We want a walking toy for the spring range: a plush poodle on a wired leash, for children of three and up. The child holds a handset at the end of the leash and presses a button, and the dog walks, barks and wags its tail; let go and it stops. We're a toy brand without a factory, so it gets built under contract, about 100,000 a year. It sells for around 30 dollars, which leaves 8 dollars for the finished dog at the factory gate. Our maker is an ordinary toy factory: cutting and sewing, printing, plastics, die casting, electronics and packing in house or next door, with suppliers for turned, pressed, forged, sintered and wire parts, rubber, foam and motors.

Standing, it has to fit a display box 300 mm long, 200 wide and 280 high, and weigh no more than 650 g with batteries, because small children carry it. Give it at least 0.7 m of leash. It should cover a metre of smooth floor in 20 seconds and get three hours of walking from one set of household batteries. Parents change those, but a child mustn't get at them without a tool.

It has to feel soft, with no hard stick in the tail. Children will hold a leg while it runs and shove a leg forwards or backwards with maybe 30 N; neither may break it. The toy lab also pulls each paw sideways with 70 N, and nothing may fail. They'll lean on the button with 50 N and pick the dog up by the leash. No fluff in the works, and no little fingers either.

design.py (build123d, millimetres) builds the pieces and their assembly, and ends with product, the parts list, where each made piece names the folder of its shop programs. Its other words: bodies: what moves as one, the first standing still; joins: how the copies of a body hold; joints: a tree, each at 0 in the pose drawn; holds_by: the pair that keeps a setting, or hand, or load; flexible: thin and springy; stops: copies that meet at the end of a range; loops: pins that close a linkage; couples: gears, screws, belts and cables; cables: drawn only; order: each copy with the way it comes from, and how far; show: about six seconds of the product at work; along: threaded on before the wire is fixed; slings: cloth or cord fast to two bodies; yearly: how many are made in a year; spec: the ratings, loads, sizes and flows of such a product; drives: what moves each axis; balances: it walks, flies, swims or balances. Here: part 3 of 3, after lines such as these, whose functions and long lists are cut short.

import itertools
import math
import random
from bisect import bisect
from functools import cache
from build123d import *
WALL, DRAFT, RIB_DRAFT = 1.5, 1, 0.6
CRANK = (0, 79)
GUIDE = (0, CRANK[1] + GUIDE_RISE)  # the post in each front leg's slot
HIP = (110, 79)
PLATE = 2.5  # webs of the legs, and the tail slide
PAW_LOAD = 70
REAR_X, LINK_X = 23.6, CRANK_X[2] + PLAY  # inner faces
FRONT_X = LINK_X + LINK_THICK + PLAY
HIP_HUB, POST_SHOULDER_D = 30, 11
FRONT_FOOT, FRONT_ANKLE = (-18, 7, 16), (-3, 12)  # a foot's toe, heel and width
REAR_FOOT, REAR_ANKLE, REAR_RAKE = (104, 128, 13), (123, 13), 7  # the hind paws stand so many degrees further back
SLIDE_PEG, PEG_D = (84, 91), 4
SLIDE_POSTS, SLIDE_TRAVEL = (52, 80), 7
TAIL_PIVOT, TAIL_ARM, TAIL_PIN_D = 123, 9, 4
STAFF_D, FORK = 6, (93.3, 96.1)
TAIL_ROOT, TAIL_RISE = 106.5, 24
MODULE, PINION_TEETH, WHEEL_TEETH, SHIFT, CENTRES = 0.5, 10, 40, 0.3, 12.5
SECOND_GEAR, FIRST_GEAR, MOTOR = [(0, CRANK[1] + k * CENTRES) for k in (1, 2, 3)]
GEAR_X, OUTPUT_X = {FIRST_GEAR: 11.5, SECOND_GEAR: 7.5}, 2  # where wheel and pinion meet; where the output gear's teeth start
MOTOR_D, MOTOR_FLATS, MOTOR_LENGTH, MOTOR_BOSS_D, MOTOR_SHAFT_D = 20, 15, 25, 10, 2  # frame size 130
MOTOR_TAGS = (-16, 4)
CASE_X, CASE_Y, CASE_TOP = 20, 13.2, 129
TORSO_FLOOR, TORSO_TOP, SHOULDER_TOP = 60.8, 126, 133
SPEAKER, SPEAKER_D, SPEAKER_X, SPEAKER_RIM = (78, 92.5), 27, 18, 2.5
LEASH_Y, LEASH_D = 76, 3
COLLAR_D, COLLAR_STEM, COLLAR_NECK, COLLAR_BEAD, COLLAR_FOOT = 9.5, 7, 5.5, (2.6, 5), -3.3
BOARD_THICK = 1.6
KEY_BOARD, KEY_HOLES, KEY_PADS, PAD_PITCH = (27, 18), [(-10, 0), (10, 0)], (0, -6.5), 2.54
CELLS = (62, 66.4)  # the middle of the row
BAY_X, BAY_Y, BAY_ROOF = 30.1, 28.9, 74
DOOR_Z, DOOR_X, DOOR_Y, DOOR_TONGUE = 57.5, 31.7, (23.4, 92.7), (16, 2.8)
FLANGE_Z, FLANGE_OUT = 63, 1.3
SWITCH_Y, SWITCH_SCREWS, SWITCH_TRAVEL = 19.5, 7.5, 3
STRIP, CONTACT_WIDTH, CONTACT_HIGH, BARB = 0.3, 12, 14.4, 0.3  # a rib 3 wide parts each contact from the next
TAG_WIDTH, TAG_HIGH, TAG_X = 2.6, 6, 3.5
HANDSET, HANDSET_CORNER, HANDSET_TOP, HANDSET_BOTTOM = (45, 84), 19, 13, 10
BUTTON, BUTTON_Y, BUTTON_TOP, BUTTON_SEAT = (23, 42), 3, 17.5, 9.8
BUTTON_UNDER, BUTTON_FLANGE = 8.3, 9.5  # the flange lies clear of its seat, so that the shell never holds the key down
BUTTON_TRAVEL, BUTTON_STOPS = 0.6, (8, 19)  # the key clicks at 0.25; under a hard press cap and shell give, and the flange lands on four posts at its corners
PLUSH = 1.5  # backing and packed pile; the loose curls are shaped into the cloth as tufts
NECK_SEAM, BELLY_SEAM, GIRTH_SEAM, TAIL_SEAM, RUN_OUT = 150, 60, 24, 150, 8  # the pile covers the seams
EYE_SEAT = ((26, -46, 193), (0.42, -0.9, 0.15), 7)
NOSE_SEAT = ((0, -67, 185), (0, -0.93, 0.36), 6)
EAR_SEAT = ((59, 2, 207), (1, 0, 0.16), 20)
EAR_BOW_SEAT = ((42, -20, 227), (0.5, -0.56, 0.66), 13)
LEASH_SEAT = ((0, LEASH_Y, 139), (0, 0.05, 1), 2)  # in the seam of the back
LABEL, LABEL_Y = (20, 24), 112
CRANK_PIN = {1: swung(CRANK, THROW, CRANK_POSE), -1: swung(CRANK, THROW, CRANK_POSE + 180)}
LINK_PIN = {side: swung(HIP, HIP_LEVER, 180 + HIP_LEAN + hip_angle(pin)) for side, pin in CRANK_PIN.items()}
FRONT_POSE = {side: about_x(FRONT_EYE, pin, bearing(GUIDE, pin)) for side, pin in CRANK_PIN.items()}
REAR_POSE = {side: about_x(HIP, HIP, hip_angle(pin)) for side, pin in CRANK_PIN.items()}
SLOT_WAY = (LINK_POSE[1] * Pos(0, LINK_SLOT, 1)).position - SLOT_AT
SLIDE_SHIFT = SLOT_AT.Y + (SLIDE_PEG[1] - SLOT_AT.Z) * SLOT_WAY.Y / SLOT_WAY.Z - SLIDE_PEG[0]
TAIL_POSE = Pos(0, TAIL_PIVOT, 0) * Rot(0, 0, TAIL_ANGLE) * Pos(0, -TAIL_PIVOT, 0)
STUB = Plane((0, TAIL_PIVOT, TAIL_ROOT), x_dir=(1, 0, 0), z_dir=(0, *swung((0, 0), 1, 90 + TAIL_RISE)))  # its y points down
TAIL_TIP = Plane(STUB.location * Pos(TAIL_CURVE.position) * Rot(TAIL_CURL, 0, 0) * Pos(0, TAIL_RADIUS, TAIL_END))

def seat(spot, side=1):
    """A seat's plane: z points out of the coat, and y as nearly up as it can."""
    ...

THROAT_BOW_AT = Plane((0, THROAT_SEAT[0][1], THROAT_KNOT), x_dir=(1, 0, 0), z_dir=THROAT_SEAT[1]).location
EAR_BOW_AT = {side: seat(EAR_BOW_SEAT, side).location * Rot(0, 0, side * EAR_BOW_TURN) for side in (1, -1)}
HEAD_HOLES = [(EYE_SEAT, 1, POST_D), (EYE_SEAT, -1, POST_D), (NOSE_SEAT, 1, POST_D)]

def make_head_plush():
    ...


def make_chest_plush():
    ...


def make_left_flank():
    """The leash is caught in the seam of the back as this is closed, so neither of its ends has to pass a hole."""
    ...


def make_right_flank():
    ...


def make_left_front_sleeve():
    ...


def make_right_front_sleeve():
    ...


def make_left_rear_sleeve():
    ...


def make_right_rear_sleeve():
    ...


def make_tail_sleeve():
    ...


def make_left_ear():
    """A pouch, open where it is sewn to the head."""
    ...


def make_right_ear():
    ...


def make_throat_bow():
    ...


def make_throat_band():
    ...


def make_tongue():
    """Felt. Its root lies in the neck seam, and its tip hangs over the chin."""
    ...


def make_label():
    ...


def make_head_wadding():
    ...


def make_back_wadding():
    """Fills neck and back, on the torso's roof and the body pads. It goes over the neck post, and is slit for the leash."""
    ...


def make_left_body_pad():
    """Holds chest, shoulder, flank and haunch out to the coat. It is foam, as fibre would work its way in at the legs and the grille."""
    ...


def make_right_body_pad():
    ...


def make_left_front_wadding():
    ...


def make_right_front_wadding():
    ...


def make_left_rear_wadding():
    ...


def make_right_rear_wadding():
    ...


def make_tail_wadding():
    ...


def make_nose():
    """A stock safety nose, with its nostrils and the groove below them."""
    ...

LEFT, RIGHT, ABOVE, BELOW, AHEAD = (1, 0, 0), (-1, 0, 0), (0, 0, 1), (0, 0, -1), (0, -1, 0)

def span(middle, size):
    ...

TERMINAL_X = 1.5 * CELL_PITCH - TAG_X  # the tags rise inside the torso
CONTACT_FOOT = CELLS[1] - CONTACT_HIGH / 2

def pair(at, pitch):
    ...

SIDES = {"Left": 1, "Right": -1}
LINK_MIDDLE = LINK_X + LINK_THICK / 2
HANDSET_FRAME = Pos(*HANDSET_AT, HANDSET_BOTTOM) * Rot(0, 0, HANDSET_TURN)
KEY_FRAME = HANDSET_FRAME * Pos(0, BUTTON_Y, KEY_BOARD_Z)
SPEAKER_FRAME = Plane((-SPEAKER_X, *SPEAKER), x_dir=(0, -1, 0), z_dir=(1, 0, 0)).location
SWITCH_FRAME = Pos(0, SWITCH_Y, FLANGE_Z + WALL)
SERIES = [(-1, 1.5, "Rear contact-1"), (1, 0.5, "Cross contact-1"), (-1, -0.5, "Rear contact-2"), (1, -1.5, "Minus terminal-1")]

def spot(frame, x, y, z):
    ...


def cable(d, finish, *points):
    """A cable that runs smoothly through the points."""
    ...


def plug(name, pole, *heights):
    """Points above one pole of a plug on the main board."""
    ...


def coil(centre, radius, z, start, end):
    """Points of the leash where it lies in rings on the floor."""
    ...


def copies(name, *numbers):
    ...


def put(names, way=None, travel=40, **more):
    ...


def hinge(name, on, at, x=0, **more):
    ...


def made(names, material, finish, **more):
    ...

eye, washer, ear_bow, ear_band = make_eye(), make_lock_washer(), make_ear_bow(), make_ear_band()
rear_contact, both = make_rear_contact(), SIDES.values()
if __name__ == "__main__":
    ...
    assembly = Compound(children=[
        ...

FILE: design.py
        Pos(0, LABEL_Y, BELLY_SEAM) * make_label(),  # Label-1
        make_left_body_pad(),  # Left body pad-1
        make_right_body_pad(),  # Right body pad-1
        make_back_wadding(),  # Back wadding-1
        make_left_front_wadding(),  # Left front wadding-1
        make_right_front_wadding(),  # Right front wadding-1
        make_left_rear_wadding(),  # Left rear wadding-1
        make_right_rear_wadding(),  # Right rear wadding-1
        make_tail_wadding(),  # Tail wadding-1
        make_head_wadding(),  # Head wadding-1
        make_chest_plush(),  # Chest plush-1
        make_left_flank(),  # Left flank-1
        make_right_flank(),  # Right flank-1
        make_head_plush(),  # Head plush-1
        make_left_front_sleeve(),  # Left front sleeve-1
        make_right_front_sleeve(),  # Right front sleeve-1
        make_left_rear_sleeve(),  # Left rear sleeve-1
        make_right_rear_sleeve(),  # Right rear sleeve-1
        make_tail_sleeve(),  # Tail sleeve-1

        seat(EAR_SEAT, 1).location * make_left_ear(),  # Left ear-1
        seat(EAR_SEAT, -1).location * make_right_ear(),  # Right ear-1
        *[seat(EYE_SEAT, side).location * eye for side in both],  # Eye
        seat(NOSE_SEAT).location * make_nose(),  # Nose-1
        *[seat(place, side).offset(-PLUSH).location * washer for place, side, _ in HEAD_HOLES],  # Lock washer
        make_tongue(),  # Tongue-1
        THROAT_BOW_AT * make_throat_bow(),  # Throat bow-1
        THROAT_BOW_AT * make_throat_band(),  # Throat band-1
        *[EAR_BOW_AT[side] * ear_bow for side in both],  # Ear bow
        *[EAR_BOW_AT[side] * ear_band for side in both],  # Ear band
    ])

FUR, RIBBON, PINK, INSIDE, GEARS = "#f7f5ec fabric", "#f78fbd fabric", "#f9a8c8 plastic", "#e9e6dc plastic", "white plastic"
SHELL_SCREW, SMALL_SCREW = {"bought": "TAPPING 2.6x8"}, {"bought": "TAPPING 2.2x6.5"}
PIVOT_SCREW = {"bought": "tapping screw 2.2 x 6 with 8 mm washer head", "material": "steel", "finish": "zinc steel", "grams": 0.5, "threads": [{"male": True, "d": 2.2, "pitch": -0.99, "from": [0, 0, 0], "to": [0, 0, -6]}]}
HIP_SCREW = {**PIVOT_SCREW, "bought": "tapping screw 2.6 x 8 with 10 mm washer head", "grams": 0.8, "threads": [{"male": True, "d": 2.6, "pitch": -1.06, "from": [0, 0, 0], "to": [0, 0, -8]}]}
MOTOR_UNIT = {"bought": "130 size DC motor with knurled shaft, 6 V, 9100 rpm, 0.5 A stalled", "material": "steel", "finish": "zinc steel"}
SWITCH_UNIT = {"bought": "slide switch, holes 15 apart, 30 V 1 A", "material": "steel"}
KEY_UNIT = {"bought": "tactile switch 6 x 6 x 5, 12 V 50 mA", "material": "PA6", "finish": "black plastic"}
WADDING = {"bought": "bonded polyester wadding", "material": "felt", "finish": "white fabric"}
LEG_PAIRS = [(name, side, 1 + (side < 0)) for name, side in SIDES.items()]
LEGS = [f"{name} {end}" for name in SIDES for end in ("front", "rear")]
CONNECTORS = [*copies("Connector", 1, 2, 3), "Leash connector-1"]
TAG_Y, TAG_Z, LEAD_D = CELLS[0] - BAY_Y, CONTACT_FOOT + CONTACT_HIGH + TAG_HIGH - 1.5, 1
SWITCH_TAG_Z, MOTOR_TAG_Z, NOTCH_Z = FLANGE_Z + WALL + 7.6, MOTOR[1] + MOTOR_FLATS / 2 + 2, CASE_TOP - 4.2
RINGS, CORE_D = (105, 37), 0.9  # the middle of the leash's rings, and each of its two cores
LEASH = [
    *[(0, LEASH_Y, TORSO_TOP + z) for z in (-14, -3.5, 4, 6)], LEASH_SEAT[0],
    (5, 75, 149), (19, 67, 153), (35, 56, 150), (50, 48, 142), (65, 49, 131), (74, 58, 110), (76, 69, 79), (74, 73, 51), (69, 70, 21), (67, 49, 8), (67, 35, 3.4),
    *coil(RINGS, 37.5, LEASH_D / 2, 200, 470), *coil(RINGS, 34, LEASH_D / 2, 155, 470),
    (78, 48, 2), (77, 27, 3), (94, 15, 2), (110, 22, 2), (122, 37, 3), (125, 55, 6),
    *[spot(HANDSET_FRAME, 0, y - HANDSET[1] / 2, 0) for y in (-COLLAR_BEAD[1] - 4, -COLLAR_BEAD[1], 4, 13)],
]

product = {
    "name": "Walking plush poodle on a wired leash",
    "yearly": 100000,
    "balances": True,
    "pieces": {
        **made(["Left torso", "Right torso", "Left cover", "Right cover", "Cord clamp", "Left gear case", "Right gear case", "Battery box", "Battery door", "Left front leg", "Right front leg", "Left rear leg", "Right rear leg", "Tail staff"], "ABS", INSIDE),
        **made(["Pinion", "Compound gear", "Output gear", "Crank", "Tail slide"], "acetal (POM)", GEARS),
        **made(["Head core"], "PP", INSIDE),
        **made(["Clutch dog"], "PA6", GEARS),
        **made(["Handset top", "Handset bottom", "Button"], "ABS", PINK),
        **made(["Cord collar", "Wrist loop"], "TPE", PINK),
        **made(["Tail core"], "TPE", INSIDE),
        **made(["Left body pad", "Right body pad"], "foam", "white fabric"),
        **made(["Side link"], "steel DC01", "zinc steel"),
        **made(["Plus terminal", "Minus terminal", "Cross contact", "Rear contact"], "spring steel", "nickel", flexible=True),
        **made(["Head plush", "Chest plush", "Left flank", "Right flank", "Left front sleeve", "Right front sleeve", "Left rear sleeve", "Right rear sleeve", "Tail sleeve", "Left ear", "Right ear", "Belly panel", "Label"], "fabric", FUR),
        **made(["Throat bow", "Throat band", "Ear bow", "Ear band"], "fabric", RIBBON),
        **made(["Main board", "Key board"], "FR4", "green plastic"),
        **made(["Tongue"], "felt", "#f7bcc4 fabric"),
        **made(["Crankshaft"], "bolt steel 23MnB4", "zinc steel"),
        **made(["Clutch spring"], "spring steel", "steel"),
        **dict.fromkeys(("Torso screw", "Head screw", "Cover screw"), SHELL_SCREW),
        **dict.fromkeys(("Case screw", "Main board screw", "Key board screw", "Handset screw", "Switch screw", "Clamp screw"), SMALL_SCREW),
        **dict.fromkeys(("Crank screw", "Guide screw", "Link screw", "Slide screw", "Speaker screw"), PIVOT_SCREW),
        "Hip screw": HIP_SCREW,
        "Door screw": {"bought": "ISO7045 M2.5x6"},
        "Door insert": {"bought": "INSERT M2.5x4"},
        "Cell spring": {"bought": "conical battery spring for AA cells, 9 long", "material": "spring steel", "finish": "nickel", "grams": 0.2, "flexible": True},
        "Pull ribbon": {"bought": "polyester ribbon, 10 wide", "material": "fabric", "finish": "white fabric", "grams": 0.1},
        "Screw retainer": {"bought": "retaining washer for M2.5", "material": "PA6", "finish": "white plastic", "grams": 0.01},
        "Gear pin": {"bought": "ISO2338 2x18"},
        "Cell": {"bought": "CELL AA"},
        "Motor": {**MOTOR_UNIT, "grams": 12},
        "Motor rotor": {**MOTOR_UNIT, "grams": 6},
        "Power switch": {**SWITCH_UNIT, "finish": "zinc steel", "grams": 1},
        "Switch knob": {**SWITCH_UNIT, "finish": "black plastic", "grams": 0.1},
        "Key switch": {**KEY_UNIT, "grams": 0.25},
        "Key plunger": {**KEY_UNIT, "grams": 0.05},
        "Speaker": {"bought": "speaker 27 mm, 32 ohm 0.5 W", "material": "steel", "finish": "black plastic", "grams": 5},
        "Connector": {"bought": "JST PH socket and plug, 2 poles, 2 A", "material": "PA6", "finish": "white plastic", "grams": 0.2},
        "Leash connector": {"bought": "JST ZH socket and plug, 2 poles, 1 A", "material": "PA6", "finish": "white plastic", "grams": 0.1},
        "Eye": {"bought": "safety eye 16 mm", "material": "PS", "finish": "#14100e plastic", "grams": 0.9},
        "Nose": {"bought": "safety dog nose 20 mm", "material": "PS", "finish": "#14100e plastic", "grams": 2},
        "Lock washer": {"bought": "lock washer for safety eyes, 4 mm post", "material": "PA6", "finish": "white plastic", "grams": 0.2},
        "Head wadding": {**WADDING, "grams": 10},
        "Back wadding": {**WADDING, "grams": 4},
        **{f"{leg} wadding": {**WADDING, "grams": 1 if "front" in leg else 0.5} for leg in LEGS},
        "Tail wadding": {**WADDING, "grams": 0.2},
    },
    "bodies": {
        "frame": ["Left torso-1"],
        "motor": ["Motor rotor-1", "Pinion-1"],
        "first gear": ["Compound gear-1"],
        "second gear": ["Compound gear-2"],
        "crank": ["Crankshaft-1", "Output gear-1", "Clutch dog-1", "Clutch spring-1", *copies("Crank", 1, 2), *copies("Crank screw", 1, 2)],  # the gear slips past the dog when a leg is forced
        **{f"{name.lower()} front leg": [f"{name} front leg-1", f"{name} front sleeve-1", f"{name} front wadding-1"] for name in SIDES},
        **{f"{name.lower()} rear leg": [f"{name} rear leg-1", f"{name} rear sleeve-1", f"{name} rear wadding-1", f"Link screw-{n}"] for name, _, n in LEG_PAIRS},
        **{f"{name.lower()} link": [f"Side link-{n}"] for name, _, n in LEG_PAIRS},
        "tail slide": ["Tail slide-1"],
        "tail": ["Tail staff-1", "Tail core-1", "Tail sleeve-1", "Tail wadding-1"],
        "button": ["Button-1", "Key plunger-1"],  # the cap only rests on the plunger, which the key's own dome lifts
        "power": ["Switch knob-1"],
    },
    "joins": [
        ["Pinion-1", "Motor rotor-1", "press"],
        *[[hub, "Crankshaft-1", "press"] for hub in ("Clutch dog-1", *copies("Crank", 1, 2))],
        ["Tail core-1", "Tail staff-1", "press"],
        ["Door insert-1", "Battery box-1", "press"],  # melted in
        *[[piece, "Battery box-1", "press"] for piece in ("Plus terminal-1", "Minus terminal-1", "Cross contact-1", *copies("Rear contact", 1, 2))],  # the barbs bite
        ["Pull ribbon-1", "Battery box-1", "glue"],
        *[[f"Cell spring-{n}", carrier, "solder"] for n, (*_, carrier) in enumerate(SERIES, 1)],
        *[[piece, "Main board-1", "solder"] for piece in CONNECTORS],
        ["Key switch-1", "Key board-1", "solder"],
        *[[f"Lock washer-{n}", post, "press"] for n, post in enumerate(("Eye-1", "Eye-2", "Nose-1"), 1)],  # they ratchet over barbs on the posts
        ["Nose-1", "Head plush-1", "glue"],  # against turning; the washer takes the pull
        ["Left flank-1", "Right flank-1", "sew"],
        *[[piece, f"{name} torso-1", "glue"] for name in SIDES for piece in ("Belly panel-1", f"{name} body pad-1")],
        *[[f"{name} flank-1", piece, "sew"] for name in SIDES for piece in ("Chest plush-1", "Head plush-1", "Belly panel-1", "Tail sleeve-1", f"{name} rear sleeve-1")],
        *[["Chest plush-1", piece, "sew"] for piece in ("Head plush-1", "Belly panel-1", "Throat bow-1", "Tongue-1", "Left front sleeve-1", "Right front sleeve-1")],
        *[[f"{leg} sleeve-1", "Belly panel-1", "sew"] for leg in LEGS],  # with the seams to chest and flanks, this shuts each armhole all round
        *[[f"{leg} sleeve-1", f"{leg} leg-1", "glue"] for leg in LEGS],
        ["Tail sleeve-1", "Tail core-1", "sew"],
        *[[piece, "Head plush-1", "sew"] for piece in ("Left ear-1", "Right ear-1", "Tongue-1", "Ear bow-1", "Ear bow-2")],
        *[[f"{kind} band-{n}", f"{kind} bow-{n}", "sew"] for kind, n in (("Throat", 1), ("Ear", 1), ("Ear", 2))],
        ["Label-1", "Belly panel-1", "sew"],
    ],
    "joints": [
        hinge("crank", "frame", CRANK),
        hinge("second gear", "frame", SECOND_GEAR, GEAR_X[SECOND_GEAR]),
        hinge("first gear", "frame", FIRST_GEAR, GEAR_X[FIRST_GEAR]),
        hinge("motor", "frame", MOTOR),
        *[hinge(f"{name.lower()} front leg", "crank", CRANK_PIN[side], side * (FRONT_X + PLATE / 2)) for name, side in SIDES.items()],
        *[hinge(f"{name.lower()} link", "crank", CRANK_PIN[side], side * LINK_MIDDLE) for name, side in SIDES.items()],
        *[hinge(f"{name.lower()} rear leg", "frame", HIP, side * (REAR_X + HIP_HUB) / 2) for name, side in SIDES.items()],
        {"name": "tail slide", "type": "slide", "on": "frame", "moves": "tail slide", "at": [0, sum(SLIDE_POSTS) / 2, SLIDE_PEG[1]], "axis": [0, 1, 0], "range": list(span(-SLIDE_SHIFT, SLIDE_TRAVEL))},
        {"name": "tail", "type": "hinge", "on": "frame", "moves": "tail", "at": [0, TAIL_PIVOT, TAIL_ROOT], "axis": [0, 0, 1]},
        {"name": "button", "type": "slide", "on": "frame", "moves": "button", "at": list(spot(HANDSET_FRAME, 0, BUTTON_Y, BUTTON_FLANGE)), "axis": [0, 0, -1], "range": [BUTTON_FLANGE - BUTTON_SEAT, BUTTON_TRAVEL]},
        {"name": "power", "type": "slide", "on": "frame", "moves": "power", "at": list(spot(SWITCH_FRAME, 0, 0, 0)), "axis": [-1, 0, 0], "range": [0, SWITCH_TRAVEL], "holds_by": ["Power switch-1", "Switch knob-1"]},
    ],
    "stops": [{"joint": "button", "at": BUTTON_TRAVEL, "between": ["Button-1", "Handset bottom-1"]}],
    "loops": [
        *[{"type": "slot", "between": [f"{name.lower()} front leg", "frame"], "at": [side * (FRONT_X + PLATE / 2), *GUIDE], "axis": [1, 0, 0], "along": list((Vector(0, *GUIDE) - Vector(0, *CRANK_PIN[side])).normalized())} for name, side in SIDES.items()],
        *[{"between": [f"{name.lower()} link", f"{name.lower()} rear leg"], "at": [side * LINK_MIDDLE, *LINK_PIN[side]], "axis": [1, 0, 0]} for name, side in SIDES.items()],
        {"type": "slot", "between": ["left link", "tail slide"], "at": [LINK_MIDDLE, SLIDE_PEG[0] + SLIDE_SHIFT, SLIDE_PEG[1]], "axis": [1, 0, 0], "along": list(SLOT_WAY)},
        {"type": "slot", "between": ["tail", "tail slide"], "at": [-TAIL_ARM, TAIL_PIVOT + SLIDE_SHIFT, sum(FORK) / 2], "axis": [0, 0, 1], "along": list(Vector(-TAIL_ARM, SLIDE_SHIFT, 0).normalized())},
    ],
    "couples": [
        {"follows": follower, "drive": driver, "ratio": -WHEEL_TEETH / PINION_TEETH, "between": [pinion, wheel]}
        for follower, driver, pinion, wheel in (
            ("second gear", "crank", "Compound gear-2", "Output gear-1"),
            ("first gear", "second gear", "Compound gear-1", "Compound gear-2"),
            ("motor", "first gear", "Pinion-1", "Compound gear-1"),
        )
    ],
    "drives": [{"joint": "crank", "by": ["Motor-1", "Motor rotor-1"], "rated": 0.044, "peak": 0.06, "speed": 420}],  # the clutch sets the peak
    "slings": [*[[f"{leg} sleeve-1", "frame", f"{leg.lower()} leg"] for leg in LEGS], ["Tail sleeve-1", "frame", "tail"]],
    # 6 V, 0.7 A at most: four AA cells, through the slide switch (which stops everything) to plug J1, MOSFET Q3 against reversed cells, and a resettable fuse of 0.75 A.
    #   Motor, 0.25 A running and 0.5 A at the start (the clutch slips before it stalls): MOSFET Q1 with flyback diode, plug J2, red and black leads.
    #   Speaker, 32 ohm behind 10 ohm, 0.15 A: transistor Q2, plug J3, two yellow leads.
    # 3.3 V, 10 mA: regulator U2 on the main board, for the sound controller U1, which comes programmed.
    #   Handset button: an input of U1 with a pull-up, plug J4, the two cores of the leash.
    "cables": [
        cable(LEAD_D, "red plastic", (TERMINAL_X, TAG_Y, TAG_Z), (TERMINAL_X - 1, TAG_Y - 5, TAG_Z + 1), (8, 22, 81), (3, SWITCH_Y, 76), (3, SWITCH_Y, SWITCH_TAG_Z)),
        cable(LEAD_D, "red plastic", (0, SWITCH_Y, SWITCH_TAG_Z), (0, SWITCH_Y + 0.5, 76), (5, 25, 90), (7, 26, 110), *plug("battery", 1, 7, 0)),
        cable(LEAD_D, "black plastic", (-TERMINAL_X, TAG_Y, TAG_Z), (1 - TERMINAL_X, TAG_Y - 5, TAG_Z + 1), (-7, 27, 84), (5, 28, 94), (7, 28, 110), *plug("battery", 0, 7, 0)),
        cable(LEAD_D, "red plastic", (MOTOR_TAGS[0] + 1, MOTOR_TAGS[1], MOTOR_TAG_Z), (-10, MOTOR_TAGS[1], MOTOR_TAG_Z), (-3.4, 11, NOTCH_Z + 0.6), (-3.4, 16, NOTCH_Z), (0, 21.5, 121), (3, 23, 111), *plug("motor", 1, 6, 0)),
        cable(LEAD_D, "black plastic", (MOTOR_TAGS[0] + 1, -MOTOR_TAGS[1], MOTOR_TAG_Z), (-9, -MOTOR_TAGS[1], MOTOR_TAG_Z), (-1.6, 5, MOTOR_TAG_Z - 0.4), (-1.6, 16, NOTCH_Z), (1, 27, 123), (3.5, 31, 112), *plug("motor", 0, 6, 0)),
        *[cable(LEAD_D, "yellow plastic", *(spot(SPEAKER_FRAME, x, -10, SPEAKER_RIM + high) for high in (0.4, 4)), (-5, 68 - x / 2, 108), (2, 61 - x / 2, 114), *plug("speaker", pole, 5, 0)) for pole, x in enumerate(span(0, 6))],
        cable(LEASH_D, PINK, *LEASH),
        *[
            cable(
                CORE_D, finish,
                *plug("leash", pole, 0, 6), (6 + pole, 62, 103), (4 + pole, 72, 103),  # a loose turn, so that no pull reaches the plug
                *[(x + (pole - 0.5) * CORE_D, y, z) for x, y, z in LEASH[:5]],
                *[(x, y, z + (pole - 0.5) * CORE_D) for x, y, z in LEASH[5:]],
                *[spot(KEY_FRAME * Pos(*pair(KEY_PADS, PAD_PITCH)[pole]), 0, y, BOARD_THICK + high) for y, high in ((-4, 3), (0, 0))],
            )
            for pole, finish in enumerate(("white plastic", "red plastic"))
        ],
    ],
    "order": [
        {"group": "motor", "steps": [put(["Motor-1", "Motor rotor-1"]), put("Pinion-1", LEFT, 15)]},
        {"group": "clutch", "steps": [put("Crankshaft-1"), *[put(name, LEFT, 50) for name in ("Clutch spring-1", "Output gear-1", "Clutch dog-1")]]},
        {"group": "gearbox", "steps": [put("Right gear case-1"), *[put(name, LEFT, 60) for name in ("@motor", "@clutch", copies("Gear pin", 1, 2), "Compound gear-2", "Compound gear-1", "Left gear case-1", copies("Case screw", 1, 2, 3))]]},
        *[{"group": f"spring {n}", "steps": [put(carrier), put(f"Cell spring-{n}", (0, end, 0), 10)]} for n, (end, *_, carrier) in enumerate(SERIES, 1)],
        {"group": "battery box", "steps": [
            put("Battery box-1"),
            *[put(name, BELOW) for name in ("Plus terminal-1", *(f"@spring {n}" for n in (1, 2, 3, 4)), "Pull ribbon-1")],
            *[put(name, ABOVE) for name in ("Door insert-1", ["Power switch-1", "Switch knob-1"], copies("Switch screw", 1, 2), "Tail slide-1", copies("Slide screw", 1, 2))],
        ]},
        {"group": "main board", "steps": [put("Main board-1"), put(CONNECTORS, LEFT, 15)]},
        {"group": "face", "steps": [
            put("Head plush-1"),
            *[put(name, seat(place, side).z_dir, 20) for name, (place, side, _) in zip(("Eye-1", "Eye-2", "Nose-1"), HEAD_HOLES)],
            *[put(f"Lock washer-{n}", path=[list(seat(place, side).z_dir * -12), [0, 25, 0], [0, 0, -60]]) for n, (place, side, _) in enumerate(HEAD_HOLES, 1)],
        ]},
        *[{"group": f"{kind.lower()} bow {n}", "steps": [put(f"{kind} bow-{n}"), put(f"{kind} band-{n}", in_place="wound")]} for kind, n in (("Throat", 1), ("Ear", 1), ("Ear", 2))],
        {"group": "key", "steps": [put("Key board-1"), put(["Key switch-1", "Key plunger-1"], ABOVE, 15)]},
        {"group": "handset lid", "steps": [put("Handset top-1"), put("Button-1", BELOW, 25)]},
        {"group": "handset", "steps": [
            put("Handset bottom-1"),
            *[put(name, ABOVE, 25) for name in ("@key", copies("Key board screw", 1, 2), "Cord collar-2", "Cord clamp-2", copies("Clamp screw", 3, 4), "Wrist loop-1")],
            put("@handset lid", ABOVE, 25),
            put(copies("Handset screw", 1, 2, 3), BELOW, 20),
        ]},
        {"group": "door", "steps": [put("Battery door-1"), put("Door screw-1", BELOW, 15), put("Screw retainer-1", ABOVE, 15)]},
        *[{"group": f"{leg.lower()} paw", "steps": [put(f"{leg} sleeve-1"), put(f"{leg} wadding-1", ABOVE, 70)]} for leg in LEGS],
        put("Right torso-1"),
        *[put(name, LEFT, 70) for name in ("@main board", copies("Main board screw", 1, 2), "Speaker-1", copies("Speaker screw", 1, 2), "@gearbox", "@battery box")],
        put("Tail staff-1", (TAIL_ARM, -SLIDE_SHIFT, 0)),
        *[put(name, LEFT, 70) for name in ("Cord collar-1", "Cord clamp-1", copies("Clamp screw", 1, 2))],  # then all four plugs go in, with the shell still open
        *[put(name, LEFT, 70) for name in ("Left torso-1", copies("Torso screw", 1, 2, 3, 4, 5))],
        put("Tail core-1", Plane(TAIL_POSE * STUB.location).z_dir, 15),
        put("Belly panel-1", BELOW, 20),
        put("Label-1", BELOW, 20),
        *[put(piece, (side, 0, 0)) for name, side, n in LEG_PAIRS for piece in (f"Crank-{n}", f"{name} rear leg-1", f"Side link-{n}", f"{name} front leg-1", [f"{pivot} screw-{n}" for pivot in ("Crank", "Guide", "Hip", "Link")])],
        *[put(piece, (side, 0, 0)) for name, side, n in LEG_PAIRS for piece in (f"{name} cover-1", copies("Cover screw", *range(4 * n - 3, 4 * n + 1)), f"{name} body pad-1")],
        put("Back wadding-1", ABOVE, 100),
        put("Chest plush-1", ABOVE, 160),
        *[put(piece, (side, 0, 0), 70) for name, side, n in LEG_PAIRS for piece in (f"Head core-{n}", copies("Head screw", 2 * n - 1, 2 * n), f"{name} flank-1")],
        *[put(f"@{leg.lower()} paw", BELOW, 70) for leg in LEGS],
        *[put(f"Tail {layer}-1", Vector(spot(TAIL_POSE, *TAIL_TIP.origin)) - Vector(0, TAIL_PIVOT, TAIL_ROOT), 60) for layer in ("wadding", "sleeve")],
        put("Tongue-1", ABOVE, 90),
        put("@face", ABOVE, 100),
        put("Head wadding-1", in_place="poured"),  # stuffed through the open seam
        *[put(f"{name} ear-1", (side, 0, 0)) for name, side in SIDES.items()],
        put("@throat bow 1", AHEAD),
        *[put(f"@ear bow {n}", seat(EAR_BOW_SEAT, side).z_dir) for _, side, n in LEG_PAIRS],
        put("@handset", ABOVE),
        *[put(name, BELOW) for name in copies("Cell", 1, 2, 3, 4)],
        put("@door", turn={"at": [0, DOOR_Y[1] + 1, DOOR_Z], "axis": [1, 0, 0], "angle": 8}, path=[[0, -4, -0.5], [0, 0, -30]]),
    ],
    "show": [
        {"move": {"button": BUTTON_TRAVEL}, "seconds": 0.3},
        {"move": {"crank": 2160}, "seconds": 5.2, "steady": True},
        {"move": {"button": 0}, "seconds": 0.3},
    ],
    "spec": {
        "grams": 455,
        "volts": 6,
        "loads": [{"on": f"Left {end} leg-1", "newtons": PAW_LOAD, "way": list(RIGHT), "at": list(spot(pose[1], x + PLATE, *ankle))} for end, pose, x, ankle in (("front", FRONT_POSE, FRONT_X, FRONT_ANKLE), ("rear", REAR_POSE, REAR_X, REAR_ANKLE))],  # the toy standards' pull on a limb
    },
}
